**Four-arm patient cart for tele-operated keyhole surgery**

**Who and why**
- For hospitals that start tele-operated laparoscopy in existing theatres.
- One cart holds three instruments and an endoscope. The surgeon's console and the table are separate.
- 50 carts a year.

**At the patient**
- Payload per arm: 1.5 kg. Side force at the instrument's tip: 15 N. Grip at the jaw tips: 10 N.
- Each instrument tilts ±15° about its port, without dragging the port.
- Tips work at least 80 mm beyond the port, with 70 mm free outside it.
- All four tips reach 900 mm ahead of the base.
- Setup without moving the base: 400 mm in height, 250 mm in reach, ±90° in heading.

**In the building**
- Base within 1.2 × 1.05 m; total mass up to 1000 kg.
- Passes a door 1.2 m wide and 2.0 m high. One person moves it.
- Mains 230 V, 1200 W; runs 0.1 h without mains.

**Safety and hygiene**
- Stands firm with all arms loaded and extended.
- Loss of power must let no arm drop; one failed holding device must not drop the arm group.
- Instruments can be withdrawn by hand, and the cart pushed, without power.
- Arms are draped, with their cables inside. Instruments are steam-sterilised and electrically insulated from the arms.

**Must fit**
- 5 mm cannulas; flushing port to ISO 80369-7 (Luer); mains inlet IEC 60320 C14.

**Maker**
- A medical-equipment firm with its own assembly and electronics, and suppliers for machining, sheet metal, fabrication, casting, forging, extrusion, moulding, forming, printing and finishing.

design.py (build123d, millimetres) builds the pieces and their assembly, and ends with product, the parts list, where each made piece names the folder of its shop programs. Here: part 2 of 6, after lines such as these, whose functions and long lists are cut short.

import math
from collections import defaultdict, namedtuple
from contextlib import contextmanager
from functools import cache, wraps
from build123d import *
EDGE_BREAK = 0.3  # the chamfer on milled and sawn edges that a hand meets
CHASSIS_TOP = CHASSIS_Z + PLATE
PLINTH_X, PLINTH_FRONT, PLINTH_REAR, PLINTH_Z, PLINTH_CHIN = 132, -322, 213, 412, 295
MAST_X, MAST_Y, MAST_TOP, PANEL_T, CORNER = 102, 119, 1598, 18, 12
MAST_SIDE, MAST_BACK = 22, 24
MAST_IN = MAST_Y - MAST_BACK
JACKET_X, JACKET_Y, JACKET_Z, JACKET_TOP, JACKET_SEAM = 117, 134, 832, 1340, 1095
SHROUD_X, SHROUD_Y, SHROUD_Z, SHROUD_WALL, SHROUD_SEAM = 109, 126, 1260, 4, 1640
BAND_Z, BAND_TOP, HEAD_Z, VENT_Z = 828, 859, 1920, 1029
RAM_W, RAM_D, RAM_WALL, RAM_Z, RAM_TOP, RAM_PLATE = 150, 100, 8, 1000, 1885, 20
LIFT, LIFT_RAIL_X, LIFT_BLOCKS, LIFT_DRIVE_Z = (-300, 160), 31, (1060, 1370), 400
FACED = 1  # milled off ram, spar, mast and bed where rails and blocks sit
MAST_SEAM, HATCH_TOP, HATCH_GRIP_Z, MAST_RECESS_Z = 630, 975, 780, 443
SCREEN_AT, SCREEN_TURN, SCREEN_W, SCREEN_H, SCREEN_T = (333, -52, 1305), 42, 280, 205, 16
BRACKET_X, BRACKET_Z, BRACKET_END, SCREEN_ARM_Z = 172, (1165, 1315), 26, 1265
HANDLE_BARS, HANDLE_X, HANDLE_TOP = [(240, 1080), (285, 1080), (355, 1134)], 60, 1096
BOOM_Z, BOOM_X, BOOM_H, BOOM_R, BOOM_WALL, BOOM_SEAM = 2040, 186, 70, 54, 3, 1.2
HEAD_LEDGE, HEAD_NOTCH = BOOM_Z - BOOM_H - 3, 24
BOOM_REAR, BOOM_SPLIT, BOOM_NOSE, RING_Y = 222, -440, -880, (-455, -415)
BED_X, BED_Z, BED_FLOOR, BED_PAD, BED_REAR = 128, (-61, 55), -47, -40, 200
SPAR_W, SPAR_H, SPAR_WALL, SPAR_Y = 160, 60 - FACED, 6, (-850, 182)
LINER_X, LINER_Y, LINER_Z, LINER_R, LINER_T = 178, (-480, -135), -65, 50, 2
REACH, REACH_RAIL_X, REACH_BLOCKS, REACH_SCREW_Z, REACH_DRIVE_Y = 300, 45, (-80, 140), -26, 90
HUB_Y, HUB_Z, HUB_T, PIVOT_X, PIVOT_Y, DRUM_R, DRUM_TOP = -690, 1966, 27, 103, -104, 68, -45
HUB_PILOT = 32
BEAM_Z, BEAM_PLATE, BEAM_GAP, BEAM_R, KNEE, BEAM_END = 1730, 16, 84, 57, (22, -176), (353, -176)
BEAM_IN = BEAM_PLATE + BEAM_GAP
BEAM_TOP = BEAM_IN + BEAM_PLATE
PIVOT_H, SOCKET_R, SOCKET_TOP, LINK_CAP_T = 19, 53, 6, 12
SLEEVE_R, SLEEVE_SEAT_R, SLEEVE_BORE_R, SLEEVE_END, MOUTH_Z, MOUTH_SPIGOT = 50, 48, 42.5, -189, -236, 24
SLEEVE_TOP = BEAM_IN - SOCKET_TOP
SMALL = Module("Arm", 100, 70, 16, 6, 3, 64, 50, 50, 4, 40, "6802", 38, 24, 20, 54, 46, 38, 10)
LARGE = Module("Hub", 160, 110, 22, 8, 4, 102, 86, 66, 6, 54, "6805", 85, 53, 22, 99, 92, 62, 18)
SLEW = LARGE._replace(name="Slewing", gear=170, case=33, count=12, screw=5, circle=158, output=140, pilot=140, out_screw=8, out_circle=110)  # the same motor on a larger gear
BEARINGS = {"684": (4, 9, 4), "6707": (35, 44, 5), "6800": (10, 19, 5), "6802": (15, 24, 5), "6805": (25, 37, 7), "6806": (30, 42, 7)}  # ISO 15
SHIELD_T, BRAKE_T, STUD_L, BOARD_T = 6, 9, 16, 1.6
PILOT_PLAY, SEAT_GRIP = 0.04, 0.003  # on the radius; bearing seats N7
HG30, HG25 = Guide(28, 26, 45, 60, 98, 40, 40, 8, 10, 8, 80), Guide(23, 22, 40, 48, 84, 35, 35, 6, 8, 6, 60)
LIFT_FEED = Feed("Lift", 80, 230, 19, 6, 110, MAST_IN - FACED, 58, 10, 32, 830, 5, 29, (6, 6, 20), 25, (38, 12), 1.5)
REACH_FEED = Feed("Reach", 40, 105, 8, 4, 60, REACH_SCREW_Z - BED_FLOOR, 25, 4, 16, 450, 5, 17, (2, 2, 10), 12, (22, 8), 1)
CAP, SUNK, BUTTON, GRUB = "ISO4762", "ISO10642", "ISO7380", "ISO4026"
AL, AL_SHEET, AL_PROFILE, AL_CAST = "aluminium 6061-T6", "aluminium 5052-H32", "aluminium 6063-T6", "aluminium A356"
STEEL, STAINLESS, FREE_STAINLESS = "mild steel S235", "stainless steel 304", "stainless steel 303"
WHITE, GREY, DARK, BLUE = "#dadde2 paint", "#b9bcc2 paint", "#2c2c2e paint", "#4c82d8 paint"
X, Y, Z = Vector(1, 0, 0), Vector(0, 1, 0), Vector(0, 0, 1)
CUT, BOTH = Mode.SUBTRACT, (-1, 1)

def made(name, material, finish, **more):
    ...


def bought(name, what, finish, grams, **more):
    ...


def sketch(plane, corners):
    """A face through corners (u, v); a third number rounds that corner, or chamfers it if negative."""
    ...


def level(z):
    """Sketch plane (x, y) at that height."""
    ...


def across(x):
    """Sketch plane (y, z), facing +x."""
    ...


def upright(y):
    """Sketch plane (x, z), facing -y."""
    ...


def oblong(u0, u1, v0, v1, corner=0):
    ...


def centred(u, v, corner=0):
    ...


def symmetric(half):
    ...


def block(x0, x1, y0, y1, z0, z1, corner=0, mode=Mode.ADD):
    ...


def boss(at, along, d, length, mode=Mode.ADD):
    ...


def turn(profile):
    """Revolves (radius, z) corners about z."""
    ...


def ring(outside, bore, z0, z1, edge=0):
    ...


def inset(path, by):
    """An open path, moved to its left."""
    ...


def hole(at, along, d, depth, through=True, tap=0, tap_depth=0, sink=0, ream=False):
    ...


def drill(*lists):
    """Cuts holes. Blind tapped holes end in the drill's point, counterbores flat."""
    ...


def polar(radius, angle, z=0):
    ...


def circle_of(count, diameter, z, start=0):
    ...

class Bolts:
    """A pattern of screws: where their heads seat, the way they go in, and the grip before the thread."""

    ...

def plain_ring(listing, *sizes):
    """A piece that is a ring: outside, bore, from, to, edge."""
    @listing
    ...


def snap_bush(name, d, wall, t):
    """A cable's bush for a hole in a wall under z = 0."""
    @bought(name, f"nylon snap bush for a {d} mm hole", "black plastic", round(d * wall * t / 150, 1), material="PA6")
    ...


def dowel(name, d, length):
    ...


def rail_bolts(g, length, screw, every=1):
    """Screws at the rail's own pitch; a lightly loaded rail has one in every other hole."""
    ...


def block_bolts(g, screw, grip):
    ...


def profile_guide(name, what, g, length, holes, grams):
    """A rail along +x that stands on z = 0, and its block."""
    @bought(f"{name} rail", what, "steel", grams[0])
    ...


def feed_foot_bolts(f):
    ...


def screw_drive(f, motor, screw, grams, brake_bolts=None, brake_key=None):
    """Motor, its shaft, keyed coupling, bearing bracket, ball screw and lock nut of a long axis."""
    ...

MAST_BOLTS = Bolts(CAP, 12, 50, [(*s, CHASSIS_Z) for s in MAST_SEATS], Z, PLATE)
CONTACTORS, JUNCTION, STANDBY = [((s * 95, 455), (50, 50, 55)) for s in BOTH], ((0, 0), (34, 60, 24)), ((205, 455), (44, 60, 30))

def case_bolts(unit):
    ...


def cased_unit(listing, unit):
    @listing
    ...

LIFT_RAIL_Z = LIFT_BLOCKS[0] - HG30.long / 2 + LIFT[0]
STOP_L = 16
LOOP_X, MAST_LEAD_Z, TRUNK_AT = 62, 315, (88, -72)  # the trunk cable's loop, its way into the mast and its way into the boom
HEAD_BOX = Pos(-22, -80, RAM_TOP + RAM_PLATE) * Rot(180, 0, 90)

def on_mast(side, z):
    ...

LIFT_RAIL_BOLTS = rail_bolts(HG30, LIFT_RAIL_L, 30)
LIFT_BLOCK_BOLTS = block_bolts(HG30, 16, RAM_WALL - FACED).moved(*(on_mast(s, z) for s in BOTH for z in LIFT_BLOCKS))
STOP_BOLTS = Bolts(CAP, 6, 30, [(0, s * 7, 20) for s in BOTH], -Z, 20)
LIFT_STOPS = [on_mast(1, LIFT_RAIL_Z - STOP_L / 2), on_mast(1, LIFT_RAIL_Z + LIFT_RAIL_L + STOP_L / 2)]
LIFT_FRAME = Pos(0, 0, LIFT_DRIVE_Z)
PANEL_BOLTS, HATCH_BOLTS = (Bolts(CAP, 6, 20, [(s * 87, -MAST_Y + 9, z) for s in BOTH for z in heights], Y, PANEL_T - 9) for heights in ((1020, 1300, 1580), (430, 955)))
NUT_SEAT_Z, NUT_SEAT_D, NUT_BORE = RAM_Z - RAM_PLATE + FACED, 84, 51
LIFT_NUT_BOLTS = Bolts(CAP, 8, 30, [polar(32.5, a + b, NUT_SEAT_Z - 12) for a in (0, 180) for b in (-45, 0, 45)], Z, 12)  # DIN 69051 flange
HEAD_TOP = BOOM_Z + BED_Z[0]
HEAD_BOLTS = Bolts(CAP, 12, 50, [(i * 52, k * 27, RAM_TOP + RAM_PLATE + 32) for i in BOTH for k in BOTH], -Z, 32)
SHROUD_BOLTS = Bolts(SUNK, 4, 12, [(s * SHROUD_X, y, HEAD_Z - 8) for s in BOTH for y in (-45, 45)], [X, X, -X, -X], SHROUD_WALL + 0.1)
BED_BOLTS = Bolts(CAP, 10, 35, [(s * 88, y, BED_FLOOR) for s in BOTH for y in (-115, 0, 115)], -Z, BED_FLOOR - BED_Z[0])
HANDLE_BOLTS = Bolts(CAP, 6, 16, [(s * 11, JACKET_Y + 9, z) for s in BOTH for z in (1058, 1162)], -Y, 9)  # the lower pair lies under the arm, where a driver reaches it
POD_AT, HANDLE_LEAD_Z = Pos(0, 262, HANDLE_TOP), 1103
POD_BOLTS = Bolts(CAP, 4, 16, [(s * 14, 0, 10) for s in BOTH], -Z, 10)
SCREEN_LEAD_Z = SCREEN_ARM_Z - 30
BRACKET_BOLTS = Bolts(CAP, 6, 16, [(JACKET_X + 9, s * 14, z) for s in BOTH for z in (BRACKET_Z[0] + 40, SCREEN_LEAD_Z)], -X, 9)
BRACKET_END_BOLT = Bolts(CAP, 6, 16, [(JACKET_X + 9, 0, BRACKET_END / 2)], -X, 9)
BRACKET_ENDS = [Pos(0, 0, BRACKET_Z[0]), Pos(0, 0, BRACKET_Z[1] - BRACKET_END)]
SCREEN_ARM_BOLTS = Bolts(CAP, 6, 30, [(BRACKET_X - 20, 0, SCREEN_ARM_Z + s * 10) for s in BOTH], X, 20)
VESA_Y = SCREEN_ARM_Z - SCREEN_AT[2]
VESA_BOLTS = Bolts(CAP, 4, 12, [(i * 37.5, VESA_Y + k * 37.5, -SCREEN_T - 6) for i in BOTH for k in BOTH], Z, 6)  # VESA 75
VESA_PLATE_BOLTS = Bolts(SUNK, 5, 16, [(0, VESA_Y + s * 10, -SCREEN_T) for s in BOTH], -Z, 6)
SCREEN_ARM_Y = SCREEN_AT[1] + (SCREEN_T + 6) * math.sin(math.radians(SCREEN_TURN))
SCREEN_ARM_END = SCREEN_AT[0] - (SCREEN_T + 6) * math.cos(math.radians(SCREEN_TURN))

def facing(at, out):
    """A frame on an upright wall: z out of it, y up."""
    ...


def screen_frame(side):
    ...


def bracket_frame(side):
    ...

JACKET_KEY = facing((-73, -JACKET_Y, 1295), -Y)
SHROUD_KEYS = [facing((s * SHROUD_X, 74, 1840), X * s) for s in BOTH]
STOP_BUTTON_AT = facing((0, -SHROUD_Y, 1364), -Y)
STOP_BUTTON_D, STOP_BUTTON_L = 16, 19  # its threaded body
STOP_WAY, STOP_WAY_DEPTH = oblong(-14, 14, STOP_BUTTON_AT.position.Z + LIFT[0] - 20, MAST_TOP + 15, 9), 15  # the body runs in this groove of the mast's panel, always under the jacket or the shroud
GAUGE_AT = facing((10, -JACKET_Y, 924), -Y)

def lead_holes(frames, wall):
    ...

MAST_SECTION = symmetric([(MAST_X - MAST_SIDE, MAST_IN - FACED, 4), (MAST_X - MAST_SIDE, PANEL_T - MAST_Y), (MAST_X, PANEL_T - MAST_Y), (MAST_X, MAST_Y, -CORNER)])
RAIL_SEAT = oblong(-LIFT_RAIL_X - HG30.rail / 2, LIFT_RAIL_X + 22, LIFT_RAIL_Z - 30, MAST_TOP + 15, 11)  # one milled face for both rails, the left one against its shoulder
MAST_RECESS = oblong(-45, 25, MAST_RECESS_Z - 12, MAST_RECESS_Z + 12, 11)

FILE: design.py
@made("Mast", AL_PROFILE, WHITE)
def make_mast():
    with BuildPart() as p:
        extrude(sketch(level(CHASSIS_TOP), MAST_SECTION), MAST_TOP - CHASSIS_TOP)
        extrude(sketch(upright(MAST_IN), RAIL_SEAT), FACED, mode=CUT)
        for s in BOTH:
            block(s * (MAST_X - 1), s * (MAST_X + 1), -MAST_Y, MAST_Y, MAST_SEAM - 1.5, MAST_SEAM + 1.5, mode=CUT)
            extrude(sketch(across(s * MAST_X), MAST_RECESS), 3, both=True, mode=CUT)
        block(-MAST_X, MAST_X, MAST_Y - 1, MAST_Y + 1, MAST_SEAM - 1.5, MAST_SEAM + 1.5, mode=CUT)
        drill(MAST_BOLTS.tapped(), PANEL_BOLTS.tapped(), HATCH_BOLTS.tapped(), LIFT_RAIL_BOLTS.moved(*(on_mast(s, LIFT_RAIL_Z) for s in BOTH)).tapped(),
              STOP_BOLTS.moved(*LIFT_STOPS).tapped(), feed_foot_bolts(LIFT_FEED).moved(LIFT_FRAME).tapped(), [hole((s * LOOP_X, MAST_Y, MAST_LEAD_Z), -Y, 25, MAST_BACK) for s in BOTH])
    return p.part


PANEL_SECTION = symmetric([(MAST_X, -MAST_Y, -CORNER + 4), (MAST_X, PANEL_T - MAST_Y)])


@made("Mast panel", AL_PROFILE, "#3c3c3e paint")
def make_mast_panel():
    with BuildPart() as p:
        extrude(sketch(level(HATCH_TOP + 1), PANEL_SECTION), MAST_TOP - HATCH_TOP - 1)
        extrude(sketch(upright(STOP_WAY_DEPTH - MAST_Y), STOP_WAY), STOP_WAY_DEPTH, mode=CUT)
        drill(PANEL_BOLTS.clear(sunk=9))
    return p.part


HATCH_GRIP = oblong(-18, 18, HATCH_GRIP_Z - 10, HATCH_GRIP_Z + 10, 3.5)


@made("Mast hatch", AL_PROFILE, "#3c3c3e paint")
def make_mast_hatch():
    """With the column raised it comes off to the front, and bares the lift's screw, brake, coupling and rails."""
    with BuildPart() as p:
        extrude(sketch(level(PLINTH_Z + 1), PANEL_SECTION), HATCH_TOP - PLINTH_Z - 1)
        extrude(sketch(upright(4 - MAST_Y), HATCH_GRIP), 4, mode=CUT)
        drill(HATCH_BOLTS.clear(sunk=9))
    return p.part


@made("Ram", "structural steel S355", DARK)
def make_ram():  # hollow section to EN 10210, its back milled after welding
    with BuildPart() as p:
        with BuildSketch(level(RAM_Z)), Locations((0, FACED)):
            RectangleRounded(RAM_W, RAM_D, 2 * RAM_WALL)
            RectangleRounded(RAM_W - 2 * RAM_WALL, RAM_D - 2 * RAM_WALL, RAM_WALL, mode=CUT)
        extrude(amount=RAM_TOP - RAM_Z)
        for z in LIFT_BLOCKS:
            block(-RAM_W, RAM_W, RAM_D / 2, RAM_D, z - HG30.long / 2 - 2, z + HG30.long / 2 + 2, mode=CUT)
        drill(LIFT_BLOCK_BOLTS.clear(), LIFT_BLOCK_BOLTS.access(RAM_D - RAM_WALL, RAM_WALL))
    return p.part


@made("Ram foot", STEEL, DARK)
def make_ram_foot():
    """The nut's seat, bore and threads are cut after welding, from the seats of the ram's blocks. The nut finds the screw's line in its play before it is tightened."""
    with BuildPart() as p:
        block(-RAM_W / 2, RAM_W / 2, -RAM_D / 2 - 8, RAM_D / 2, RAM_Z - RAM_PLATE, RAM_Z, 10)
        boss((0, 0, RAM_Z), -Z, NUT_BORE, RAM_PLATE, CUT)
        boss((0, 0, NUT_SEAT_Z), -Z, NUT_SEAT_D, FACED, CUT)
        drill(LIFT_NUT_BOLTS.tapped(RAM_PLATE - FACED))
    return p.part


@made("Ram cap", STEEL, DARK)
def make_ram_cap():
    with BuildPart() as p:
        block(-RAM_W / 2, RAM_W / 2, -RAM_D / 2 - 8, RAM_D / 2 + 8, RAM_TOP, RAM_TOP + RAM_PLATE, 10)
        drill(HEAD_BOLTS.tapped(RAM_PLATE))
    return p.part


@made("Column head", AL, GREY)
def make_column_head():
    under = RAM_TOP + RAM_PLATE
    with BuildPart() as p:
        block(-121, 121, -165, 160, HEAD_Z, HEAD_LEDGE, 22)
        for x in (-48, 48):
            for y0, y1 in ((-190, -134), (134, 190)):
                block(x - 32, x + 32, y0, y1, HEAD_Z, HEAD_Z + HEAD_NOTCH, 18, CUT)
        upright_edges = p.edges().filter_by(Axis.Z).group_by(Axis.Y)
        chamfer([e for e in upright_edges[0] + upright_edges[-1] if e.length < HEAD_NOTCH + 1], EDGE_BREAK)
        extrude(sketch(level(under), centred(SHROUD_X - SHROUD_WALL - 0.1, SHROUD_Y - SHROUD_WALL - 0.1, -CORNER)), HEAD_Z - under)
        block(-102, 102, -130, 130, HEAD_Z, HEAD_TOP, 12)
        block(LOOP_X - 12, TRUNK_AT[0] + 9, TRUNK_AT[1] - 12, TRUNK_AT[1] + 12, under, HEAD_TOP, 12, CUT)
        drill(HEAD_BOLTS.clear(sunk=HEAD_TOP - under - HEAD_BOLTS.grip), SHROUD_BOLTS.tapped(), BED_BOLTS.moved(Pos(0, 0, BOOM_Z)).tapped(), case_bolts(JUNCTION).moved(HEAD_BOX).tapped())
    return p.part


def seam(x, y, z):
    """A shallow joint line across each face of a column cover."""
    for s in BOTH:
        block(s * (x - 1), s * (x + 1), -y, y, z - 1.5, z + 1.5, mode=CUT)
        block(-x, x, s * (y - 1), s * (y + 1), z - 1.5, z + 1.5, mode=CUT)


LAP_GAP, LAP_Z = 1.5, (SHROUD_Z + JACKET_TOP) / 2  # bonded shims take up the scatter of the two extrusions
JACKET_WALL = JACKET_X - SHROUD_X - LAP_GAP
LAP_SHIMS = [facing(at, out) for s in BOTH for k in BOTH for at, out in (((s * SHROUD_X, k * 90, LAP_Z), X * s), ((k * 40, s * SHROUD_Y, LAP_Z), Y * s))]


@made("Lap shim", AL_SHEET, "aluminium")
def make_lap_shim():
    with BuildPart() as p:
        extrude(sketch(level(0), centred(18, 36, 4)), LAP_GAP)
    return p.part


@made("Column jacket", AL_PROFILE, WHITE)
def make_column_jacket():
    with BuildPart() as p:
        extrude(sketch(level(JACKET_Z), centred(JACKET_X, JACKET_Y, -CORNER - 2)), JACKET_TOP - JACKET_Z)
        extrude(sketch(level(JACKET_Z), centred(JACKET_X - JACKET_WALL, JACKET_Y - JACKET_WALL, -CORNER)), JACKET_TOP - JACKET_Z, mode=CUT)
        seam(JACKET_X, JACKET_Y, JACKET_SEAM)
        drill(HANDLE_BOLTS.tapped(JACKET_WALL), BRACKET_BOLTS.moved(*map(bracket_frame, BOTH)).tapped(JACKET_WALL),
              BRACKET_END_BOLT.moved(*BRACKET_ENDS).moved(*map(bracket_frame, BOTH)).tapped(JACKET_WALL), lead_holes([JACKET_KEY, GAUGE_AT, facing((0, JACKET_Y, HANDLE_LEAD_Z), Y)], JACKET_WALL),
              [hole((s * JACKET_X, y, VENT_Z + 8), X * -s, 25, JACKET_WALL) for s in BOTH for y in (-16, 16)],
              [hole((s * JACKET_X, SCREEN_ARM_Y, SCREEN_LEAD_Z), X * -s, 8, JACKET_WALL) for s in BOTH])
    return p.part


@made("Column shroud", AL_PROFILE, WHITE)
def make_column_shroud():
    with BuildPart() as p:
        extrude(sketch(level(SHROUD_Z), centred(SHROUD_X, SHROUD_Y, -CORNER)), HEAD_Z - SHROUD_Z)
        extrude(sketch(level(SHROUD_Z), centred(SHROUD_X - SHROUD_WALL, SHROUD_Y - SHROUD_WALL, 3 - CORNER)), HEAD_Z - SHROUD_Z, mode=CUT)
        seam(SHROUD_X, SHROUD_Y, SHROUD_SEAM)
        drill(SHROUD_BOLTS.clear(end=SHROUD_WALL), lead_holes([*SHROUD_KEYS, Pos(0, JACKET_Y - SHROUD_Y, 0) * JACKET_KEY], SHROUD_WALL),
              [hole(STOP_BUTTON_AT.position, Y, STOP_BUTTON_D + 0.2, SHROUD_WALL)])  # cut-out to IEC 60947-5-1
    return p.part


@made("Column band", "PA12", DARK)
def make_column_band():
    with BuildPart() as p:
        extrude(sketch(level(BAND_Z), centred(JACKET_X + 3, JACKET_Y + 3, -CORNER - 3)), BAND_TOP - BAND_Z)
        extrude(sketch(level(JACKET_Z), centred(JACKET_X + 1.2, JACKET_Y + 1.2, -CORNER - 2)), BAND_TOP - JACKET_Z, mode=CUT)
        extrude(sketch(level(BAND_Z), centred(MAST_X + LAP_GAP, MAST_Y + LAP_GAP, 4 - CORNER)), JACKET_Z - BAND_Z, mode=CUT)  # its lip passes a push on the handle to the mast
    return p.part


@made("Vent", AL_SHEET, WHITE)
def make_vent():
    with BuildPart() as p:
        with BuildSketch():
            RectangleRounded(96, 98, 8)
            with Locations((0, 8)), GridLocations(6, 0, 11, 1):
                Rectangle(3.5, 58, mode=CUT)
        extrude(amount=2)
    return p.part


def key_pad(listing, w, h, keys):
    """A flat self-adhesive panel with raised keys (x, y, size)."""
    @listing
    def make():
        with BuildPart() as p:
            extrude(sketch(level(0), centred(w / 2, h / 2, 3)), 3)
            for x, y, size in keys:
                boss((x, y, 3), Z, size, 2)
        return p.part
    return make


make_jog_key = key_pad(bought("Jog key", "self-adhesive membrane switch, two keys, 24 V", "#b9bcc2 plastic", 6), 18, 40, [(0, -9, 10), (0, 9, 10)])
make_battery_gauge = key_pad(bought("Charge gauge", "self-adhesive charge indicator, six lamps, 24 V", "#9a9da3 plastic", 14), 54, 34, [(x, y, 10) for x in (-17, 0, 17) for y in (-8, 8)])


@bought("Stop button", "latching emergency stop switch 16 mm to IEC 60947-5-5, short body, two direct-opening break contacts, 24 V, with legend plate", "#d9a0a4 plastic", 16,
        threads=[{"male": True, "d": STOP_BUTTON_D, "pitch": 1, "from": [0, 0, 0], "to": [0, 0, -11]}])
def make_stop_button():
    r = STOP_BUTTON_D / 2
    with BuildPart() as p:
        turn([(0, -STOP_BUTTON_L), (r - 1, -STOP_BUTTON_L), (r - 1, -11), (r, -11), (r, 5), (11, 5), (11, 12, 5), (0, 12)])
        extrude(sketch(level(0), centred(11, 20, 3)), 2)
    return p.part


make_stop_button_nut = plain_ring(bought("Stop button nut", "locking ring M16 x 1", "black plastic", 1, threads=[{"male": False, "d": STOP_BUTTON_D, "pitch": 1, "from": [0, 0, -4], "to": [0, 0, 0]}]),
                                  STOP_BUTTON_D + 5, STOP_BUTTON_D, -4, 0)


@made("Handle arm", AL, DARK)
def make_handle_arm():
    y = JACKET_Y
    with BuildPart() as p:
        extrude(sketch(across(-20), [(y, 1050), (y + 9, 1050), (y + 9, 1094, 7), (220, 1064, 20), (302, 1064, 14), (302, HANDLE_TOP, 14), (228, HANDLE_TOP, 20), (170, 1128, 20), (y + 9, 1148, 7), (y + 9, 1172), (y, 1172)]), 40)
        drill(HANDLE_BOLTS.clear(), [hole((20, *at), -X, 20, 40, ream=True) for at in HANDLE_BARS[:2]], POD_BOLTS.moved(POD_AT).tapped(), [hole((0, y, HANDLE_LEAD_Z), Y, 8, 90)])
    return p.part


BAR_BOLTS = Bolts(SUNK, 6, 25, [(0, 0, s * (HANDLE_X + 12)) for s in BOTH], [Z, -Z], 12)
BAR_FRAMES = [Pos(0, *at) * Rot(0, 90, 0) for at in HANDLE_BARS]


@made("Handle bar", AL, DARK)
def make_handle_bar():
    with BuildPart() as p:
        ring(19.94, 0, -HANDLE_X, HANDLE_X, 0.5)
        drill(BAR_BOLTS.tapped())
    return p.part


@bought("Drive grip", "hold-to-run grip bar with a force sensor at each end, 24 V", "black plastic", 130)
def make_drive_grip():
    """The wheels run only while it is squeezed; they follow the push on it, and steer by the difference between its ends."""
    with BuildPart() as p:
        ring(22, 0, -HANDLE_X, HANDLE_X, 0.5)
        drill(BAR_BOLTS.tapped())
    return p.part


@bought("Handle pod", "emergency stop button with two break contacts, and a reset key, in a housing, 24 V", "#b9bcc2 plastic", 60)
def make_handle_pod():
    with BuildPart() as p:
        block(-20, 20, -28, 26, 0, 14, 5)
        boss((0, -12, 14), Z, 14, 6)
        boss((0, -12, 20), Z, 26, 6)
        boss((0, 15, 14), Z, 12, 2)
        drill(POD_BOLTS.clear(sunk=4))
    return p.part


@made("Handle loop", AL, DARK)
def make_handle_loop():
    with BuildPart() as p:
        extrude(sketch(across(-6), [(225, 1064, 12), (360, 1060, 16), (388, 1106, 16), (366, 1150, 14), (318, 1142, 14), (288, 1100, 14), (225, 1096, 12)]), 12)
        extrude(sketch(across(-6), [(302, 1074, 6), (353, 1072, 6), (368, 1096, 6), (308, 1096, 6)]), 12, mode=CUT)
        extrude(sketch(across(-6), [(311, 1106, 4), (374, 1106, 4), (367, 1120, 4), (326, 1127, 4)]), 12, mode=CUT)
        drill([hole((s * 6, *at), X * -s, 6.6, 12, sink=13.44) for at in HANDLE_BARS for s in BOTH])
    return p.part


BRACKET_SECTION = [(JACKET_X, -40), (BRACKET_X, -40, 24), (BRACKET_X, 40, 24), (JACKET_X, 40)]


@made("Bracket end", AL, GREY)
def make_bracket_end():
    with BuildPart() as p:
        extrude(sketch(level(0), BRACKET_SECTION), BRACKET_END)
        drill(BRACKET_END_BOLT.clear(sunk=BRACKET_X - JACKET_X - BRACKET_END_BOLT.grip))
    return p.part


@made("Screen bracket", AL, GREY)
def make_screen_bracket():
    with BuildPart() as p:
        extrude(sketch(level(BRACKET_Z[0] + BRACKET_END + 1), BRACKET_SECTION), BRACKET_Z[1] - BRACKET_Z[0] - 2 * (BRACKET_END + 1))
        depth = BRACKET_X - JACKET_X
        drill(BRACKET_BOLTS.clear(sunk=depth - BRACKET_BOLTS.grip), SCREEN_ARM_BOLTS.clear(sunk=depth - SCREEN_ARM_BOLTS.grip), [hole((BRACKET_X, 0, SCREEN_LEAD_Z), -X, 8, depth)])
    return p.part


@made("Screen arm", AL, GREY)
def make_screen_arm():
    mitre = 15 * math.tan(math.radians(SCREEN_TURN))
    with BuildPart() as p:
        extrude(sketch(level(-20), [(BRACKET_X, -15), (SCREEN_ARM_END - mitre, -15), (SCREEN_ARM_END + mitre, 15), (BRACKET_X, 15)]), 40)
        drill(SCREEN_ARM_BOLTS.moved(Pos(0, 0, -SCREEN_ARM_Z)).tapped(), VESA_PLATE_BOLTS.moved(Pos(0, -SCREEN_ARM_Y, -SCREEN_ARM_Z) * screen_frame(1)).tapped())
    return p.part


@made("Screen plate", AL, GREY)
def make_screen_plate():
    with BuildPart() as p:
        block(-46, 46, VESA_Y - 46, VESA_Y + 46, -SCREEN_T - 6, -SCREEN_T, 8)
        drill(VESA_BOLTS.clear(), VESA_PLATE_BOLTS.clear())
    return p.part


@bought("Screen", "medical touch screen 13 inch, 24 V 15 W, VESA 75", "#77787a plastic", 1500)
def make_screen():
    with BuildPart() as p:
        extrude(sketch(level(-SCREEN_T), centred(SCREEN_W / 2, SCREEN_H / 2, 4)), SCREEN_T)
        extrude(sketch(level(-1), centred(SCREEN_W / 2 - 4, SCREEN_H / 2 - 4, 1)), 1, mode=CUT)
        for y, long in ((22, 5), (0, 18), (-22, 9)):  # sockets in its edge
            block(SCREEN_W / 2 - 6, SCREEN_W / 2, y - long / 2, y + long / 2, -11, -6, mode=CUT)
        drill(VESA_BOLTS.tapped())
    return p.part


# ---------------------------------------------------------------- boom

REACH_RAIL_Y = REACH_BLOCKS[0] - HG25.long / 2 - REACH
REACH_RAIL_L = REACH_BLOCKS[1] + HG25.long / 2 - REACH_RAIL_Y
BOOM_IN, BOOM_DRAFT, SPAR_FLOOR = BOOM_H - BOOM_WALL, math.tan(math.radians(3)), SPAR_WALL - FACED


def on_bed(side, y):
    return Pos(side * REACH_RAIL_X, y, BED_PAD) * Rot(0, 0, 90)


def on_boom(at, out):
    """A frame on the drafted wall of a boom cover, from its place at the seam."""
    at, out = Vector(at), Vector(out)
    normal = out + Z * math.copysign(BOOM_DRAFT, at.Z)
    return Plane(at - out * (abs(at.Z) * BOOM_DRAFT), Z.cross(out), normal).location


REACH_RAIL_BOLTS = rail_bolts(HG25, REACH_RAIL_L, 25)
REACH_BLOCK_BOLTS = block_bolts(HG25, 12, SPAR_FLOOR).moved(*(on_bed(s, y) for s in BOTH for y in REACH_BLOCKS))
REACH_STOPS = [on_bed(1, REACH_RAIL_Y - STOP_L / 2), on_bed(1, REACH_RAIL_Y + REACH_RAIL_L + STOP_L / 2)]
REACH_FRAME = Plane((0, REACH_DRIVE_Y, REACH_SCREW_Z), -X, -Y).location
REACH_NUT_BOLTS = Bolts(CAP, 5, 12, [(i * 13, -10 + k * 12, SPAR_FLOOR) for i in BOTH for k in BOTH], -Z, SPAR_FLOOR)
TAIL_Y = REACH_DRIVE_Y - REACH_FEED.screw_l + 10
TAIL_BOLTS = Bolts(CAP, 4, 12, [(s * 25, TAIL_Y, BED_FLOOR + 6) for s in BOTH], -Z, 6)
DRUM_CIRCLE, DRUM_PILOT, SLEW_R, SLEW_CIRCLE = 118, 108, 90, 128
SPAR_DRUM_BOLTS = Bolts(CAP, 8, 20, circle_of(8, SLEW_CIRCLE, SPAR_FLOOR, 22.5), -Z, SPAR_FLOOR).moved(Pos(0, HUB_Y, 0))
BED_SPACERS = [(s * (BED_X - 6), y) for s in BOTH for y in (-120, 160)]  # behind the liner
REAR_TOP_BOLTS = Bolts(BUTTON, 4, 10, [(*at, BOOM_H) for at in BED_SPACERS], -Z, BOOM_WALL)
REAR_BOTTOM_BOLTS = Bolts(BUTTON, 4, 16, [(*at, -BOOM_H) for at in BED_SPACERS], Z, BOOM_H + BED_Z[0])
LINER_BOLTS = Bolts(BUTTON, 4, 8, [(s * 50, y, SPAR_H + LINER_T) for s in BOTH for y in (-465, -310, -150)], -Z, LINER_T)
LASER_LEAD_AT = (108, -95)
SPAR_ENTRY = (SPAR_W / 2, 40, SPAR_H / 2)
NOSE_SPACERS = [(s * 55, y) for s in BOTH for y in (-830, -490)]
PAINT_T, TAPE_T = 0.06, 0.18  # room for the formed wall's scatter: with paint under the screws' heads, with adhesive tape under keys and lamps
NOSE_TOP_BOLTS = Bolts(BUTTON, 4, 8, [(*at, BOOM_H + PAINT_T) for at in NOSE_SPACERS], -Z, BOOM_WALL + PAINT_T)
NOSE_BOTTOM_BOLTS = Bolts(BUTTON, 4, 8, [(*at, -BOOM_H - PAINT_T) for at in NOSE_SPACERS], Z, BOOM_WALL + PAINT_T)
NOSE_LAMPS = [on_boom((x, BOOM_NOSE - TAPE_T, -24), -Y) for x in (-127, -103, -79)]
NOSE_KEYS = [on_boom((0, BOOM_NOSE - TAPE_T, 36), -Y) * Rot(0, 0, 90), on_boom((111, BOOM_NOSE - TAPE_T, 33), -Y)]
FLANK_KEYS = [on_boom((s * BOOM_X, -40, 10), X * s) * Rot(0, 0, 90) for s in BOTH]
DOME_AT = Pos(0, -297, -BOOM_H) * Rot(180, 0, 0)
BED_BOX, NOSE_BOX, SPAR_CONVERTER = Pos(93, 58, BED_FLOOR), Pos(0, -802, SPAR_FLOOR), Pos(-20, -555, SPAR_FLOOR)
DRAPE_EYES = [[on_boom((s * BOOM_X, y, z), X * s) for s in BOTH] for y, z in ((-560, 14), (-610, -12))]

make_reach_rail, make_reach_block = profile_guide("Reach", "profile rail size 25 with HGH25CA blocks", HG25, REACH_RAIL_L, REACH_RAIL_BOLTS.clear(sunk=6.5), (1940, 510))
REACH_SCREW = "ball screw 16 x 5 with block nut"
make_reach_motor, make_reach_motor_shaft, make_reach_coupling, make_reach_bearing_bracket, make_reach_ball_screw, make_reach_lock_nut, make_reach_key = screw_drive(
    REACH_FEED, "servo motor 48 V 150 W, 0.48 N m, with driver, absolute encoder and brake 0.5 N m", REACH_SCREW, (800, 550, 620, 18))


@bought("Reach nut", REACH_SCREW, "steel", 420)
def make_reach_nut():
    with BuildPart() as p:
        block(-19, 19, -30, 10, REACH_SCREW_Z - 17, 0)
        drill([hole((0, 10, REACH_SCREW_Z), -Y, REACH_FEED.screw + 0.1, 40)], REACH_NUT_BOLTS.tapped())
    return p.part


@bought("Reach tail bearing", "floating bearing unit for a 16 mm screw", "blackened steel", 180)
def make_reach_tail_bearing():
    with BuildPart() as p:
        extrude(sketch(upright(TAIL_Y + 8), symmetric([(30, BED_FLOOR), (30, BED_FLOOR + 6), (18, BED_FLOOR + 6), (18, REACH_SCREW_Z + 18, -5)])), 16)
        drill([hole((0, TAIL_Y + 8, REACH_SCREW_Z), -Y, REACH_FEED.screw + 0.05, 16)], TAIL_BOLTS.clear())
    return p.part


RAIL_PAD_X = (32, 66)


def bed_section(stock=0):
    """The extrusion, with stock on the rails' pads."""
    (low, high), (inner, outer), pad = BED_Z, RAIL_PAD_X, BED_PAD + stock
    return symmetric([(BED_X, low, 2), (BED_X, high, 1), (BED_X - 12, high, 1), (BED_X - 12, BED_FLOOR, 5), (outer, BED_FLOOR, 1), (outer, pad), (inner, pad), (inner, BED_FLOOR, 1)])


@made("Boom bed", AL_PROFILE, "aluminium")
def make_boom_bed():
    floor = BED_FLOOR - BED_Z[0]
    with BuildPart() as p:
        extrude(sketch(upright(BED_REAR), bed_section()), BED_REAR - BOOM_SPLIT)
        drill(BED_BOLTS.clear(), REACH_RAIL_BOLTS.moved(*(on_bed(s, REACH_RAIL_Y) for s in BOTH)).tapped(), STOP_BOLTS.moved(*REACH_STOPS).tapped(),
              feed_foot_bolts(REACH_FEED).moved(REACH_FRAME).tapped(), TAIL_BOLTS.tapped(), Bolts(CAP, 4, 5, [(*at, BED_Z[1]) for at in BED_SPACERS], -Z, 0).tapped(),
              REAR_BOTTOM_BOLTS.tapped(), case_bolts(JUNCTION).moved(BED_BOX).tapped(),
              [hole((*TRUNK_AT, BED_FLOOR), -Z, 25, floor), hole((*LASER_LEAD_AT, BED_FLOOR), -Z, 6, floor)], [hole((s * BED_X, -40, 10), X * -s, 6, 12) for s in BOTH])
    return p.part


@made("Boom spar", "structural steel S355", GREY)
def make_boom_spar():  # hollow section to EN 10210, its underside milled
    above = SPAR_H - SPAR_FLOOR
    with BuildPart() as p:
        extrude(sketch(upright(SPAR_Y[1]), oblong(-SPAR_W / 2, SPAR_W / 2, -FACED, SPAR_H, 2 * SPAR_WALL)), SPAR_Y[1] - SPAR_Y[0])
        extrude(sketch(upright(SPAR_Y[1]), oblong(SPAR_WALL - SPAR_W / 2, SPAR_W / 2 - SPAR_WALL, SPAR_FLOOR, SPAR_H - SPAR_WALL, SPAR_WALL)), SPAR_Y[1] - SPAR_Y[0], mode=CUT)
        block(-SPAR_W, SPAR_W, *SPAR_Y, -FACED, 0, mode=CUT)
        boss((0, HUB_Y, 0), Z, DRUM_PILOT + 0.1, SPAR_FLOOR, CUT)
        for bolts in (REACH_BLOCK_BOLTS, SPAR_DRUM_BOLTS, REACH_NUT_BOLTS):
            drill(bolts.clear(), bolts.access(above, SPAR_WALL))
        drill([hole((*at, z), along, 3.3, wall, tap=4, tap_depth=wall) for at in NOSE_SPACERS for z, along, wall in ((0, Z, SPAR_FLOOR), (SPAR_H, -Z, SPAR_WALL))], LINER_BOLTS.tapped(SPAR_WALL),
              [hole(SPAR_ENTRY, -X, 25, SPAR_WALL)])
        for bolts in (case_bolts(JUNCTION).moved(NOSE_BOX), case_bolts(STANDBY).moved(SPAR_CONVERTER)):
            drill(bolts.tapped(SPAR_FLOOR), bolts.access(above - bolts.grip, SPAR_WALL))
    return p.part


make_spar_bush = snap_bush("Spar bush", 25, SPAR_WALL, 2)
make_slewing_converter = cased_unit(bought("Slewing converter", "fused two-way DC bus converter 48 V to 24 V 10 A", "aluminium", 220), STANDBY)
make_cover_sleeve = plain_ring(bought("Cover sleeve", "plain spacer 4.3 x 10 x 6", "aluminium", 1, material=AL), 10, 4.3, -BOOM_IN, BED_Z[0])


@made("Boom liner", AL_SHEET, WHITE)
def make_boom_liner():
    """The boom's inner section: it runs out of the ring with the nose, and keeps the skin closed."""
    def section(inward):
        return sketch(upright(LINER_Y[1]), oblong(inward - LINER_X, LINER_X - inward, LINER_Z + inward, SPAR_H + LINER_T - inward, LINER_R - inward))
    with BuildPart() as p:
        extrude(section(0), LINER_Y[1] - LINER_Y[0])
        extrude(section(LINER_T), LINER_Y[1] - LINER_Y[0], mode=CUT)
        drill(LINER_BOLTS.clear())
    return p.part


def boom_body(end, cut, side, wall=0, past=0):
    """Half of the boom's skin, above or below the seam, closed at y = end and open at y = cut; with a wall, the room inside it."""
    out = 1 if end > cut else -1
    high, low = side * (BOOM_H - wall), -side * past
    lean = [(past * BOOM_DRAFT - wall, low), (-wall - abs(high) * BOOM_DRAFT, high)]
    with BuildPart() as p:
        extrude(sketch(upright(1000), symmetric([(BOOM_X + lean[0][0], low), (BOOM_X + lean[1][0], high, BOOM_R - wall)])), 2000)
        extrude(sketch(across(-300), [*((end + out * d, z) for d, z in lean), (cut - out * past, high), (cut - 2 * out * past, low)]), 600, mode=Mode.INTERSECT)
        face = p.faces().sort_by(Axis.Y)[-1 if out > 0 else 0]
        fillet([e for e in face.edges() if abs(e.center().Z - low) > 0.1], 12 - wall)
    return p.part


def boom_cover(end, cut, side, seam=0):
    add(boom_body(end, cut, side))
    add(boom_body(end, cut, side, BOOM_WALL, 1), mode=CUT)
    if seam:
        block(-200, 200, -1000, 1000, -seam / 2, seam / 2, mode=CUT)


@made("Boom top cover", "ABS", WHITE)
def make_boom_top_cover():
    with BuildPart() as p:
        boom_cover(BOOM_REAR, BOOM_SPLIT, 1, BOOM_SEAM)
        drill(REAR_TOP_BOLTS.clear(), lead_holes(FLANK_KEYS, BOOM_WALL))
    return p.part


@made("Boom bottom cover", "ABS", WHITE)
def make_boom_bottom_cover():
    with BuildPart() as p:
        boom_cover(BOOM_REAR, BOOM_SPLIT, -1, BOOM_SEAM)
        block(-104, 104, -132, 132, -BOOM_H, -BOOM_IN + 1, 12, CUT)
        drill(REAR_BOTTOM_BOLTS.clear(), lead_holes([DOME_AT], BOOM_WALL))
    return p.part


@made("Nose top cover", "ABS", WHITE)
def make_nose_top_cover():
    with BuildPart() as p:
        boom_cover(BOOM_NOSE, RING_Y[0] - 1, 1)
        drill(NOSE_TOP_BOLTS.clear(), lead_holes(NOSE_KEYS + DRAPE_EYES[0], BOOM_WALL + TAPE_T))
    return p.part


@made("Nose bottom cover", "ABS", WHITE)
def make_nose_bottom_cover():
    with BuildPart() as p:
        boom_cover(BOOM_NOSE, RING_Y[0] - 1, -1)
        boss((0, HUB_Y, -BOOM_H), Z, 2 * SLEW_R + 4, BOOM_WALL + 1, CUT)
        drill(NOSE_BOTTOM_BOLTS.clear(), lead_holes(NOSE_LAMPS + DRAPE_EYES[1], BOOM_WALL + TAPE_T))
    return p.part


@made("Boom ring", "PA12", DARK)
def make_boom_ring():
    def section(y, grow):
        x = BOOM_X + grow
        top = x - (BOOM_H + grow) * BOOM_DRAFT
        return sketch(upright(y), symmetric([(top, -BOOM_H - grow, BOOM_R + grow), (x, 0), (top, BOOM_H + grow, BOOM_R + grow)]))
    with BuildPart() as p:
        extrude(section(RING_Y[1], 3.5), RING_Y[1] - RING_Y[0])
        extrude(section(RING_Y[1], 1), RING_Y[1] - BOOM_SPLIT + 0.1, mode=CUT)
        extrude(sketch(upright(BOOM_SPLIT), oblong(-LINER_X - 3, LINER_X + 3, LINER_Z - 3, SPAR_H + LINER_T + 3.5, LINER_R + 3)), 20, mode=CUT)
    return p.part


def dome(listing, d, h):
    @listing
    def make():
        with BuildPart() as p:
            turn([(0, 0), (d / 2, 0), (d / 2, 0.3 * h), (0.38 * d, 0.3 * h), (0.38 * d, h, 0.6 * h), (0, h)])
        return p.part
    return make


make_nose_lamp = dome(bought("Nose lamp", "self-adhesive LED indicator 24 V 0.3 W", "#7a3438 plastic", 4), 18, 7)
make_aiming_laser = dome(bought("Aiming laser", "cross-line laser module in a dome, class 1, 24 V 1 W", "black plastic", 35), 46, 20)


# ---------------------------------------------------------------- joint modules, all

def out_z(m):
    return m.case + m.screw + 3


def wall_z(m):
    return -BEARINGS[m.bearing][2] - 1


def back_z(m):
    return wall_z(m) - m.length - 4


def board_z(m):
    return back_z(m) - SHIELD_T - STUD_L


HOUSING_FLANGE = 4
PLUG_PEGS = (10.3, 26.5, 34)  # x and the two y of a lying plug's pegs on the hub's boards


def gear_bolts(m):
    return Bolts(CAP, m.screw, {SMALL: 25, LARGE: 30, SLEW: 45}[m], circle_of(m.count, m.circle, m.case, 180 / m.count), -Z, m.case + HOUSING_FLANGE * (m is SMALL))


def output_bolts(m, kind, length, grip):
    """From the output's face."""
    return Bolts(kind, m.out_screw, length, circle_of(6, m.out_circle, grip, 30), -Z, grip)

def stud_bolts(m):
    return Bolts(CAP, 3, 5, circle_of(3, m.studs, back_z(m) - SHIELD_T), Z, 0)


def shield_bolts(m):
    return Bolts(CAP, 3, 12, circle_of(3, m.studs, back_z(m) - SHIELD_T, 60), Z, SHIELD_T)


def brake_bolts(m):
    return Bolts(CAP, 2, 10, circle_of(2, m.brake - 7, back_z(m) - SHIELD_T - 6.5, 90), Z, 6.5)


def lead_way(m, z):
    """Where the stator's leads pass the end shield."""
    return polar(m.brake / 2 + 2.5, 150, z)


def motor_room(m):
    """The inside of a motor housing, from the shield's seat to the shaft's hole."""
    seat = BEARINGS[m.bearing][1] / 2 - SEAT_GRIP
    r = m.stator / 2 + 0.02
    return [(r, back_z(m), -0.5), (r, wall_z(m) - 1), (r - 2, wall_z(m) - 1), (r - 2, wall_z(m)), (seat, wall_z(m), -0.3), (seat, -1), (seat - 1.5, -1), (seat - 1.5, 0)]


@made("Motor housing", AL, "aluminium")
def make_motor_housing():
    m = SMALL
    with BuildPart() as p:
        turn([(m.gear / 2 - PILOT_PLAY, 0, -0.3), (m.gear / 2 - PILOT_PLAY, -HOUSING_FLANGE, -0.6), (m.body / 2, -HOUSING_FLANGE), (m.body / 2, back_z(m), -0.5), *motor_room(m)])
        with BuildSketch(level(back_z(m))):
            SlotCenterPoint(polar(m.stator / 2, 150), lead_way(m, 0), 5)
        extrude(amount=5, mode=CUT)
        drill(gear_bolts(m).clear(m.case), shield_bolts(m).tapped())
    return p.part


LUG_BOLTS = Bolts.radial(BUTTON, 4, 16, DRUM_R + 5, [(-10, -20), (10, -20)], 8)


def drum_top(m, z):
    """A drum's pilot, and its inside."""
    pilot = DRUM_PILOT / 2
    return [(pilot, z), (pilot, z - 2, -0.5), (m.body / 2 + 1.5, z - 2, -0.5), (m.body / 2 + 1.5, back_z(m)), *motor_room(m)]


SLEW_TOP = HUB_Z + out_z(SLEW) - BOOM_Z
SLEW_RELIEF = 5  # the drum's upper edge clears the tips of the junction box's screws


@made("Slewing drum", AL, WHITE)
def make_slewing_drum():
    m, rim = SLEW, out_z(SLEW) - 3
    with BuildPart() as p:
        turn([(m.gear / 2 + 0.03, 0), (m.gear / 2 + 0.03, rim, -0.5), (SLEW_R, rim, -1), (SLEW_R, -20, -1), (SLEW_R - 14, -20), (SLEW_R - 14, SLEW_TOP, -SLEW_RELIEF), *drum_top(m, SLEW_TOP)])
        drill(gear_bolts(m).tapped(), shield_bolts(m).tapped(), SPAR_DRUM_BOLTS.moved(Pos(0, HUB_Y, SLEW_TOP) * Rot(180, 0, 0)).tapped())
    return p.part


@made("Pivot drum", AL, WHITE)
def make_pivot_drum():
    m, rim = LARGE, out_z(LARGE) - 3
    with BuildPart() as p:
        turn([(m.gear / 2 + 0.02, 0), (m.gear / 2 + 0.02, rim, -0.5), (DRUM_R, rim, -2), (DRUM_R, rim - 16, -1), (DRUM_R - 3, rim - 16), (DRUM_R - 3, DRUM_TOP, -0.5), *drum_top(m, DRUM_TOP)])
        for at in circle_of(8, 2 * DRUM_R + 4, rim):
            boss(at, -Z, 18, 7, CUT)
        drill(gear_bolts(m).tapped(), shield_bolts(m).tapped(), LUG_BOLTS.tapped(), Bolts(CAP, 5, 10, circle_of(6, DRUM_CIRCLE, DRUM_TOP, 30), Z, 0).tapped())
    return p.part


HUB_GRIP = 0.04  # interference of the wave generator and the brake's hub on their ground seats


def rotor_shaft_profile(m, stock=0):
    """Bearing journals k5, and smaller end seats that the bearings pass; with stock for grinding."""
    bore, back, wall = BEARINGS[m.bearing][0], back_z(m), wall_z(m)
    journal, seat, collar, hollow = bore / 2 + 0.003 + stock, (bore - 1 + HUB_GRIP) / 2 + stock, bore / 2 + 1.4, m.tube / 2 + 0.75
    end, shoulder = back - SHIELD_T - BRAKE_T - 3, back - SHIELD_T - 0.5
    return [(hollow, end), (seat, end, -0.4), (seat, shoulder), (journal, shoulder, -0.2), (journal, back + 2), (collar, back + 2), (collar, wall), (journal, wall),
            (journal, 1, -0.2), (seat, 1), (seat, 7, -0.4), (hollow, 7)]


STOP_PIN_D, STOP_PIN_L, STOP_PIN_R, STOP_PIN_TOP, STOP_PAST = 4, 12, 28.5, 0.5, 3  # a pin in the arm gear's case meets the end of a groove, that many degrees past the range


def stop_groove(z, travel):
    """The groove for the stop pin, in the face that lies over the gear."""
    with BuildSketch(level(z)) as s:
        SlotArc(Edge.make_three_point_arc(*(polar(STOP_PIN_R, k * (travel + STOP_PAST)) for k in (-1, 0, 1))), STOP_PIN_D + 0.6)
    return s.sketch.face()


def gear_pieces(m, gear, grams):
    """Case, output and wave generator of a reducer."""
    out = out_z(m)

    @bought(f"{m.name} gear case", gear, "steel", grams[0])
    def case():
        with BuildPart() as p:
            ring(m.gear, m.output + 0.1, 0, m.case, 0.5)
            drill(gear_bolts(m).clear(end=m.case))
            if m is SMALL:
                boss((STOP_PIN_R, 0, out + STOP_PIN_TOP), -Z, STOP_PIN_D - 0.02, STOP_PIN_L, CUT)
        return p.part

    @bought(f"{m.name} gear output", gear, "steel", grams[1])
    def output():
        step = [(m.output / 2, m.case), (m.pilot / 2, m.case)] if m.pilot < m.output else []
        spigot = [(HUB_PILOT / 2, out), (HUB_PILOT / 2, out + 3, -0.5), (m.tube / 2 + 0.02, out + 3, 2)] if m is SLEW else [(m.tube / 2 + 0.02, out)]
        with BuildPart() as p:
            turn([(m.tube / 2 + 0.02, 8), (0.36 * m.output, 8), (0.36 * m.output, 1), (m.output / 2, 1), *step, (m.pilot / 2, out, -0.5), *spigot])
            drill(output_bolts(m, CAP, 2 * m.out_screw, 0).moved(Pos(0, 0, out)).tapped())
        return p.part

    return case, output, plain_ring(bought(f"{m.name} wave generator", gear, "steel", grams[0] // 4), 0.72 * m.output - 0.2, BEARINGS[m.bearing][0] - 1, 1, 7)


def module_pieces(m, motor, brake, grams):
    """The pieces that every joint with one size of motor shares."""
    bore, seat, width = BEARINGS[m.bearing]
    back, wall, out = back_z(m), wall_z(m), out_z(m)
    brake_z = back - SHIELD_T - BRAKE_T
    collar, hub_bore = bore / 2 + 1.4, bore - 1

    @made(f"{m.name} rotor shaft", "alloy steel 42CrMo4", "steel")
    def shaft():
        with BuildPart() as p:
            turn(rotor_shaft_profile(m))
        return p.part

    @bought(f"{m.name} motor encoder ring", f"reflective optical code disc on an aluminium hub, bore {hub_bore}", "aluminium", bore // 3)
    def motor_ring():
        """Read by light, so that the output's ring inside it is the only magnet near the board."""
        with BuildPart() as p:
            ring(bore + 10, hub_bore + 0.08, brake_z - 5.5, brake_z - 0.5)
            boss((0, 0, brake_z - 5.5), Z, bore, 2.5, CUT)
        return p.part

    @made(f"{m.name} end shield", AL, "aluminium")
    def shield():
        floor = back + 2 - width - 0.2
        with BuildPart() as p:
            turn([(seat / 2 - 1.5, back - SHIELD_T), (m.body / 2, back - SHIELD_T, -0.3), (m.body / 2, back), (m.stator / 2 - PILOT_PLAY, back), (m.stator / 2 - PILOT_PLAY, back + 2, -0.3),
                  (seat / 2 - SEAT_GRIP, back + 2, -0.3), (seat / 2 - SEAT_GRIP, floor), (seat / 2 - 1.5, floor)])
            drill(shield_bolts(m).clear(), stud_bolts(m).tapped(SHIELD_T), brake_bolts(m).tapped(SHIELD_T + 2), [hole(lead_way(m, back - SHIELD_T), Z, 4, SHIELD_T + 2, sink=5)])
        return p.part

    @bought(f"{m.name} brake", brake, "blackened steel", grams[2])
    def brake_body():
        with BuildPart() as p:
            ring(m.brake, bore + 6.2, brake_z, back - SHIELD_T)
            drill(brake_bolts(m).clear(sunk=BRAKE_T - 6.5))
        return p.part

    @made(f"{m.name} servo board", "FR4", "green")
    def board():
        with BuildPart() as p:
            with BuildSketch():
                Circle(m.body / 2 + 0.5)
                Circle(m.tube / 2 - 1, mode=CUT)
                with PolarLocations(m.studs / 2, 3):
                    Circle(1.6, mode=CUT)
                if m is LARGE:
                    with Locations([(PLUG_PEGS[0], s * y) for s in BOTH for y in PLUG_PEGS[1:]]):
                        Circle(0.8, mode=CUT)
            extrude(amount=BOARD_T)
        return p.part

    return (shaft, shield, brake_body, board,
            plain_ring(bought(f"{m.name} stator", motor, "copper", grams[0]), m.stator, m.gap, wall - 1 - m.length, wall - 1, 0.5),
            plain_ring(bought(f"{m.name} rotor", motor, "blackened steel", grams[1]), m.gap - 1, 2 * collar + 0.04, wall - m.length + 2, wall - 4),
            plain_ring(bought(f"{m.name} brake hub", brake, "steel", grams[2] // 8), bore + 6, hub_bore, brake_z + 0.5, back - SHIELD_T - 0.5),
            motor_ring,
            plain_ring(bought(f"{m.name} output encoder ring", f"magnet ring for the absolute output encoder, bore {m.tube}", "black plastic", bore / 20), bore - 1, m.tube + 0.04, brake_z - 5.5, brake_z - 3.5),
            plain_ring(made(f"{m.name} cable tube", STAINLESS, "stainless steel"), m.tube, m.tube - 2, brake_z - 5.5, out - 1))


make_arm_gear_case, make_arm_gear_output, make_arm_wave_generator = gear_pieces(SMALL, "strain wave reducer size 14, 100:1, hollow, with crossed roller bearing", (170, 130))
make_hub_gear_case, make_hub_gear_output, make_hub_wave_generator = gear_pieces(LARGE, "strain wave reducer size 25, 160:1, hollow, with crossed roller bearing", (560, 520))
# Both beams with their loaded arms tilt the slewing gear's bearing with up to 270 N m, of the 420 that it allows
make_slewing_gear_case, make_slewing_gear_output, make_slewing_wave_generator = gear_pieces(SLEW, "strain wave reducer size 40, 160:1, hollow, with crossed roller bearing", (1400, 1700))
(make_arm_rotor_shaft, make_arm_end_shield, make_arm_brake, make_arm_servo_board, make_arm_stator,
 make_arm_rotor, make_arm_brake_hub, make_arm_motor_encoder_ring, make_arm_output_encoder_ring, make_arm_cable_tube) = module_pieces(
    SMALL, "frameless brushless motor 38 x 12, 24 V 40 W, 0.23 N m at 1.5 A", "spring-applied brake 0.32 N m, 24 V", (75, 20, 64))
(make_hub_rotor_shaft, make_hub_end_shield, make_hub_brake, make_hub_servo_board, make_hub_stator,
 make_hub_rotor, make_hub_brake_hub, make_hub_motor_encoder_ring, make_hub_output_encoder_ring, make_hub_cable_tube) = module_pieces(
    LARGE, "frameless brushless motor 85 x 13, 24 V 100 W, 1.4 N m at 3.5 A", "spring-applied brake 1.3 N m, 24 V", (330, 110, 160))
make_stop_pin = dowel("Stop pin", STOP_PIN_D, STOP_PIN_L)


# ---------------------------------------------------------------- hub

HUB_BOLTS = output_bolts(SLEW, CAP, 30, 17).moved(Rot(180, 0, 0))
DRUM_BOLTS = Bolts(CAP, 5, 30, circle_of(6, DRUM_CIRCLE, -7, 30), -Z, HUB_T - 7).moved(*(Pos(s * PIVOT_X, PIVOT_Y, 0) for s in BOTH))
CAMERA_BOLTS = Bolts(CAP, 4, 25, [(0, y, -8) for y in (-92, -72)], -Z, HUB_T - 8)
DISTRIBUTOR, DISTRIBUTOR_AT = ((0, 0), (72, 50, 44)), Pos(0, 88, -HUB_T) * Rot(0, 180, 0)
HUB_WAY = [(22, -25), (22, -85), (70, -100)]  # the cables' way to each swing drive
ARM_CONVERTERS = [facing((s * 70, 65, -HUB_T), X * s) for s in BOTH]  # on the hub plate's flanks, which cool them
CONVERTER_BOLTS = Bolts(CAP, 4, 12, [(s * 42, HUB_T / 2, 3) for s in BOTH], -Z, 3)
make_arm_distributor = cased_unit(bought("Arm distributor", "seven-way CAN FD repeater with terminated ports and a fuse block, 24 V 60 A: four outlets of 7.5 A, six of 5 A, five of 3 A", "black plastic", 210), DISTRIBUTOR)


@bought("Arm converter", "two-way DC bus converter 48 V to 24 V 30 A, quarter brick on a base plate", "aluminium", 210)
def make_arm_converter():
    with BuildPart() as p:
        block(-49, 49, -26, 22, 0, 3, 4)
        block(-35, 35, -26, 22, 3, 22, 4)
        drill(CONVERTER_BOLTS.clear())
    return p.part


def hub_cover_bolts(side):
    return Bolts(CAP, 4, 12, [(side * 48, y, -HUB_T - 4) for y in (50, 120)], Z, 4)


@made("Hub plate", AL, WHITE)
def make_hub_plate():
    with BuildPart() as p:
        with BuildSketch(level(-HUB_T)) as plan:
            add(sketch(level(0), symmetric([(PIVOT_X, PIVOT_Y - 10), (PIVOT_X, PIVOT_Y + 40), (70, 0, 30), (70, 135, 20)])))
            with Locations([(s * PIVOT_X, PIVOT_Y) for s in BOTH]):
                Circle(DRUM_R)
            fillet([v for v in plan.vertices() if abs(math.hypot(abs(v.X) - PIVOT_X, v.Y - PIVOT_Y) - DRUM_R) < 0.01 and abs(v.Y - PIVOT_Y) > 1], 12)
        extrude(amount=HUB_T)
        for s in BOTH:
            pivot = Vector(s * PIVOT_X, PIVOT_Y)
            with BuildSketch(level(-7)):  # the screws on the rim lie in open notches
                for angle in (90 - s * 60, 210, 270, 330):
                    SlotCenterPoint(pivot + polar(DRUM_R - 3, angle), pivot + polar(DRUM_CIRCLE / 2, angle), 14)
            extrude(amount=7, mode=CUT)
            # The drum's seat, the room for its servo board, and the cable way to it
            boss(pivot - Z * HUB_T, Z, DRUM_PILOT + 0.1, 2.5, CUT)
            boss(pivot - Z * HUB_T, Z, LARGE.body + 3, HUB_T - 2, CUT)
            for ends, depth in ((HUB_WAY[:2], 12), (HUB_WAY[1:], HUB_T - 3)):
                a, b = (Vector(s * x, y) for x, y in ends)
                with BuildSketch(level(-HUB_T)):
                    SlotCenterPoint((a + b) / 2, b, 20)
                extrude(amount=depth, mode=CUT)
        drill(HUB_BOLTS.clear(sunk=HUB_T - HUB_BOLTS.grip), DRUM_BOLTS.clear(sunk=7), CAMERA_BOLTS.clear(sunk=8), *(hub_cover_bolts(s).tapped() for s in BOTH),
              case_bolts(DISTRIBUTOR).moved(DISTRIBUTOR_AT).tapped(), CONVERTER_BOLTS.moved(*ARM_CONVERTERS).tapped())
        boss((0, 0, 0), -Z, HUB_PILOT + 0.06, HUB_T, CUT)
    return p.part


def hub_cover(name, s):
    """One half of the hub's housing: a body, a barrel to the rear and a ribbed lobe to the side."""
    def form(wall, mode):
        extrude(sketch(upright(180 - wall), [(s * (0.3 - wall), -96 + wall), (s * (108 - wall), -96 + wall, 26 - wall), (s * (108 - wall), wall - 2), (s * (0.3 - wall), wall - 2)]), 208 - 2 * wall, mode=mode)
        extrude(sketch(level(-62 + wall), [(s * 80, 22 + wall), (s * (222 - wall), 40 + wall, 36 - wall), (s * (222 - wall), 150 - wall, 36 - wall), (s * 80, 168 - wall)]), 58 - 2 * wall, mode=mode)
        boss((s * 50, 150, -52), Y, 84 - 2 * wall, 68 - wall, mode)

    @made(name, "PA12", WHITE)
    def make():
        with BuildPart() as p:
            form(0, Mode.ADD)
            for y in (72, 95, 118):
                block(s * 205, s * 228, y - 6, y + 6, -60, -8, 2)
            for x in (135, 165):
                block(s * (x - 6), s * (x + 6), 24, 166, -60, -8, 2)
            boss((s * 50, 218, -52), Y, 62, 6)
            boss((s * 50, 219, -52), Y, 44, 6, CUT)
            boss((s * 50, 218, -52), Y, 24, 4)
            form(3, CUT)
            block(-s, s * 92, -30, -20, -HUB_T - 0.5, 0, mode=CUT)
            extrude(sketch(upright(-20), [(-s, -20), (-s, -66), (s * 4, -66, 3), (s * 4, -35, 3), (s * 36, -35, 3), (s * 36, -20)]), 10, mode=CUT)  # the cables' way
            for at, _ in hub_cover_bolts(s).seats:
                boss((at.X, at.Y, -94), Z, 16, 94 - HUB_T)
                boss(at, -Z, 10, 70, CUT)
            drill(hub_cover_bolts(s).clear())
        return p.part
    return make


make_left_hub_cover, make_right_hub_cover = hub_cover("Left hub cover", -1), hub_cover("Right hub cover", 1)


@made("Drape lug", "PA12", WHITE)
def make_drape_lug():
    with BuildPart() as p:
        ring(2 * DRUM_R + 10, 0, -36, -4, 2)
        block(40, 100, -50, 50, -40, 0, mode=Mode.INTERSECT)
        for s in BOTH:
            boss((98, s * 46, -20), -X, 34, 70)
            boss((98, s * 46, -20), -X, 20, 4, CUT)
            boss((94, s * 46, -20), X, 11, 3)
        boss((0, 0, -40), Z, 2 * DRUM_R - 6, 40, CUT)
        drill(LUG_BOLTS.clear())
    return p.part


@bought("Docking camera", "wide-angle camera module 24 V 3 W", "black plastic", 180)
def make_docking_camera():
    with BuildPart() as p:
        boss((0, -64, -62), -Y, 66, 38)
        block(-10, 10, -100, -64, -40, -HUB_T)
        boss((0, -102, -62), Y, 46, 4, CUT)
        drill(CAMERA_BOLTS.tapped())
    return p.part


# ---------------------------------------------------------------- beams

def beam_frames(side):
    """The root and the end of a beam, each with x toward its web."""
    return Rot(0, 0, -90), Pos(side * BEAM_END[0], BEAM_END[1], 0) * Rot(0, 0, 90 + 90 * side)


KNEE_SEATS = [(-28, -82), (48, -82), (-12, -200), (50, -214)]
WEB_SEATS = [(x, BEAM_END[1] + k * 14) for x in (85, 282) for k in BOTH]
FLIP_BEAM = Pos(0, 0, BEAM_TOP) * Rot(0, 180, 0)


def beam_bolts(side, top, seats):
    return Bolts(SUNK if top else BUTTON, 6, 30, [(side * x, y, BEAM_TOP * top) for x, y in seats], -Z if top else Z, BEAM_PLATE)


PIVOT_BOLTS = Bolts(SUNK, 6, 50, circle_of(6, LARGE.out_circle, SLEEVE_TOP, 30), Z, SOCKET_TOP + BEAM_PLATE + PIVOT_H)
CROWN_BOLTS = Bolts(SUNK, 6, 35, circle_of(6, LARGE.out_circle, SLEEVE_TOP, 30), Z, SOCKET_TOP + BEAM_PLATE)
SOCKET_BOLTS = Bolts.radial(SUNK, 5, 20, SOCKET_R - 0.4, [(a, SLEEVE_TOP - LINK_CAP_T / 2) for a in (70, 145, 215, 290)], SOCKET_R - 0.4 - SLEEVE_BORE_R)
BEAM_MID = BEAM_TOP / 2
WAIST_BOLTS = Bolts.radial(BUTTON, 5, 10, SOCKET_R, [(a, BEAM_MID) for a in (90, 180, 270)], SOCKET_R - SLEEVE_SEAT_R)
KNEE_BOLT = Bolts(BUTTON, 5, 8, [(45, KNEE[1] - BEAM_R + 5, BEAM_MID)], Y, 0)


def beam_plan(side, z, radius):
    """The cranked outline: round at root and end, and round the knee."""
    root, knee, end = Vector(0, 0), Vector(side * KNEE[0], KNEE[1]), Vector(side * BEAM_END[0], BEAM_END[1])
    path = [tuple(v)[:2] for v in (root - knee.normalized() * radius, knee, end + X * (side * radius))]
    outer, inner = inset(path, -side * radius), inset(path, side * radius)
    return sketch(level(z), [(*c, radius) for c in outer] + [(*c, r) for c, r in zip(inner[::-1], (radius, 20, radius))])


def beam_top(name, side):
    @made(name, AL, WHITE)
    def make():
        root, end = beam_frames(side)
        with BuildPart() as p:
            extrude(beam_plan(side, BEAM_IN, BEAM_R), BEAM_PLATE)
            x, y = BEAM_END[0] + 6, BEAM_END[1]
            way_out = [(-7, 0), (7, 0), (7, y + 7, 30), (x, y + 7, 5.5), (x, y - 7, 5.5), (-7, y - 7, 42)]  # cable way
            extrude(sketch(level(BEAM_IN), [(side * c[0], *c[1:]) for c in way_out]), 11, mode=CUT)
            for frame in (root, end):
                extrude(frame * sketch(level(BEAM_IN), [(30, -6, 5.5), (54, -6, 5.5), (54, 29, 10), (25, 29, 5.2), (25, 18, 5.2), (30, 15)]), 11, mode=CUT)
            boss((0, 0, BEAM_IN), Z, 38, BEAM_PLATE, CUT)
            drill(PIVOT_BOLTS.moved(root, end).clear(SOCKET_TOP, SOCKET_TOP + BEAM_PLATE), beam_bolts(side, True, KNEE_SEATS + WEB_SEATS).clear())
        return p.part
    return make


make_left_beam_top, make_right_beam_top = beam_top("Left beam top", -1), beam_top("Right beam top", 1)


@made("Beam bottom", AL, WHITE)
def make_beam_bottom():
    with BuildPart() as p:
        extrude(beam_plan(1, 0, BEAM_R), BEAM_PLATE)
        for frame in beam_frames(1):
            boss(frame.position, Z, 2 * SLEEVE_SEAT_R + 0.1, BEAM_PLATE, CUT)
        drill(beam_bolts(1, False, KNEE_SEATS + WEB_SEATS).clear())
    return p.part


@made("Beam knee", AL_PROFILE, WHITE)
def make_beam_knee():
    with BuildPart() as p:
        extrude(beam_plan(1, BEAM_PLATE, BEAM_R - 5), BEAM_GAP)
        block(-80, 64, -250, -68, 0, BEAM_TOP, mode=Mode.INTERSECT)
        extrude(sketch(level(BEAM_PLATE), [(-19, -76, 6), (39, -76, 6), (39, -92, 8), (54, -104, 8), (54, -200, 8), (30, -217, 8), (8, -215, 8), (-2, -192, 8), (-20, -180, 8), (-30, -102, 8), (-19, -92, 8)]), BEAM_GAP, mode=CUT)
        drill(beam_bolts(1, True, KNEE_SEATS).tapped(), beam_bolts(1, False, KNEE_SEATS).tapped(), KNEE_BOLT.tapped())
    return p.part
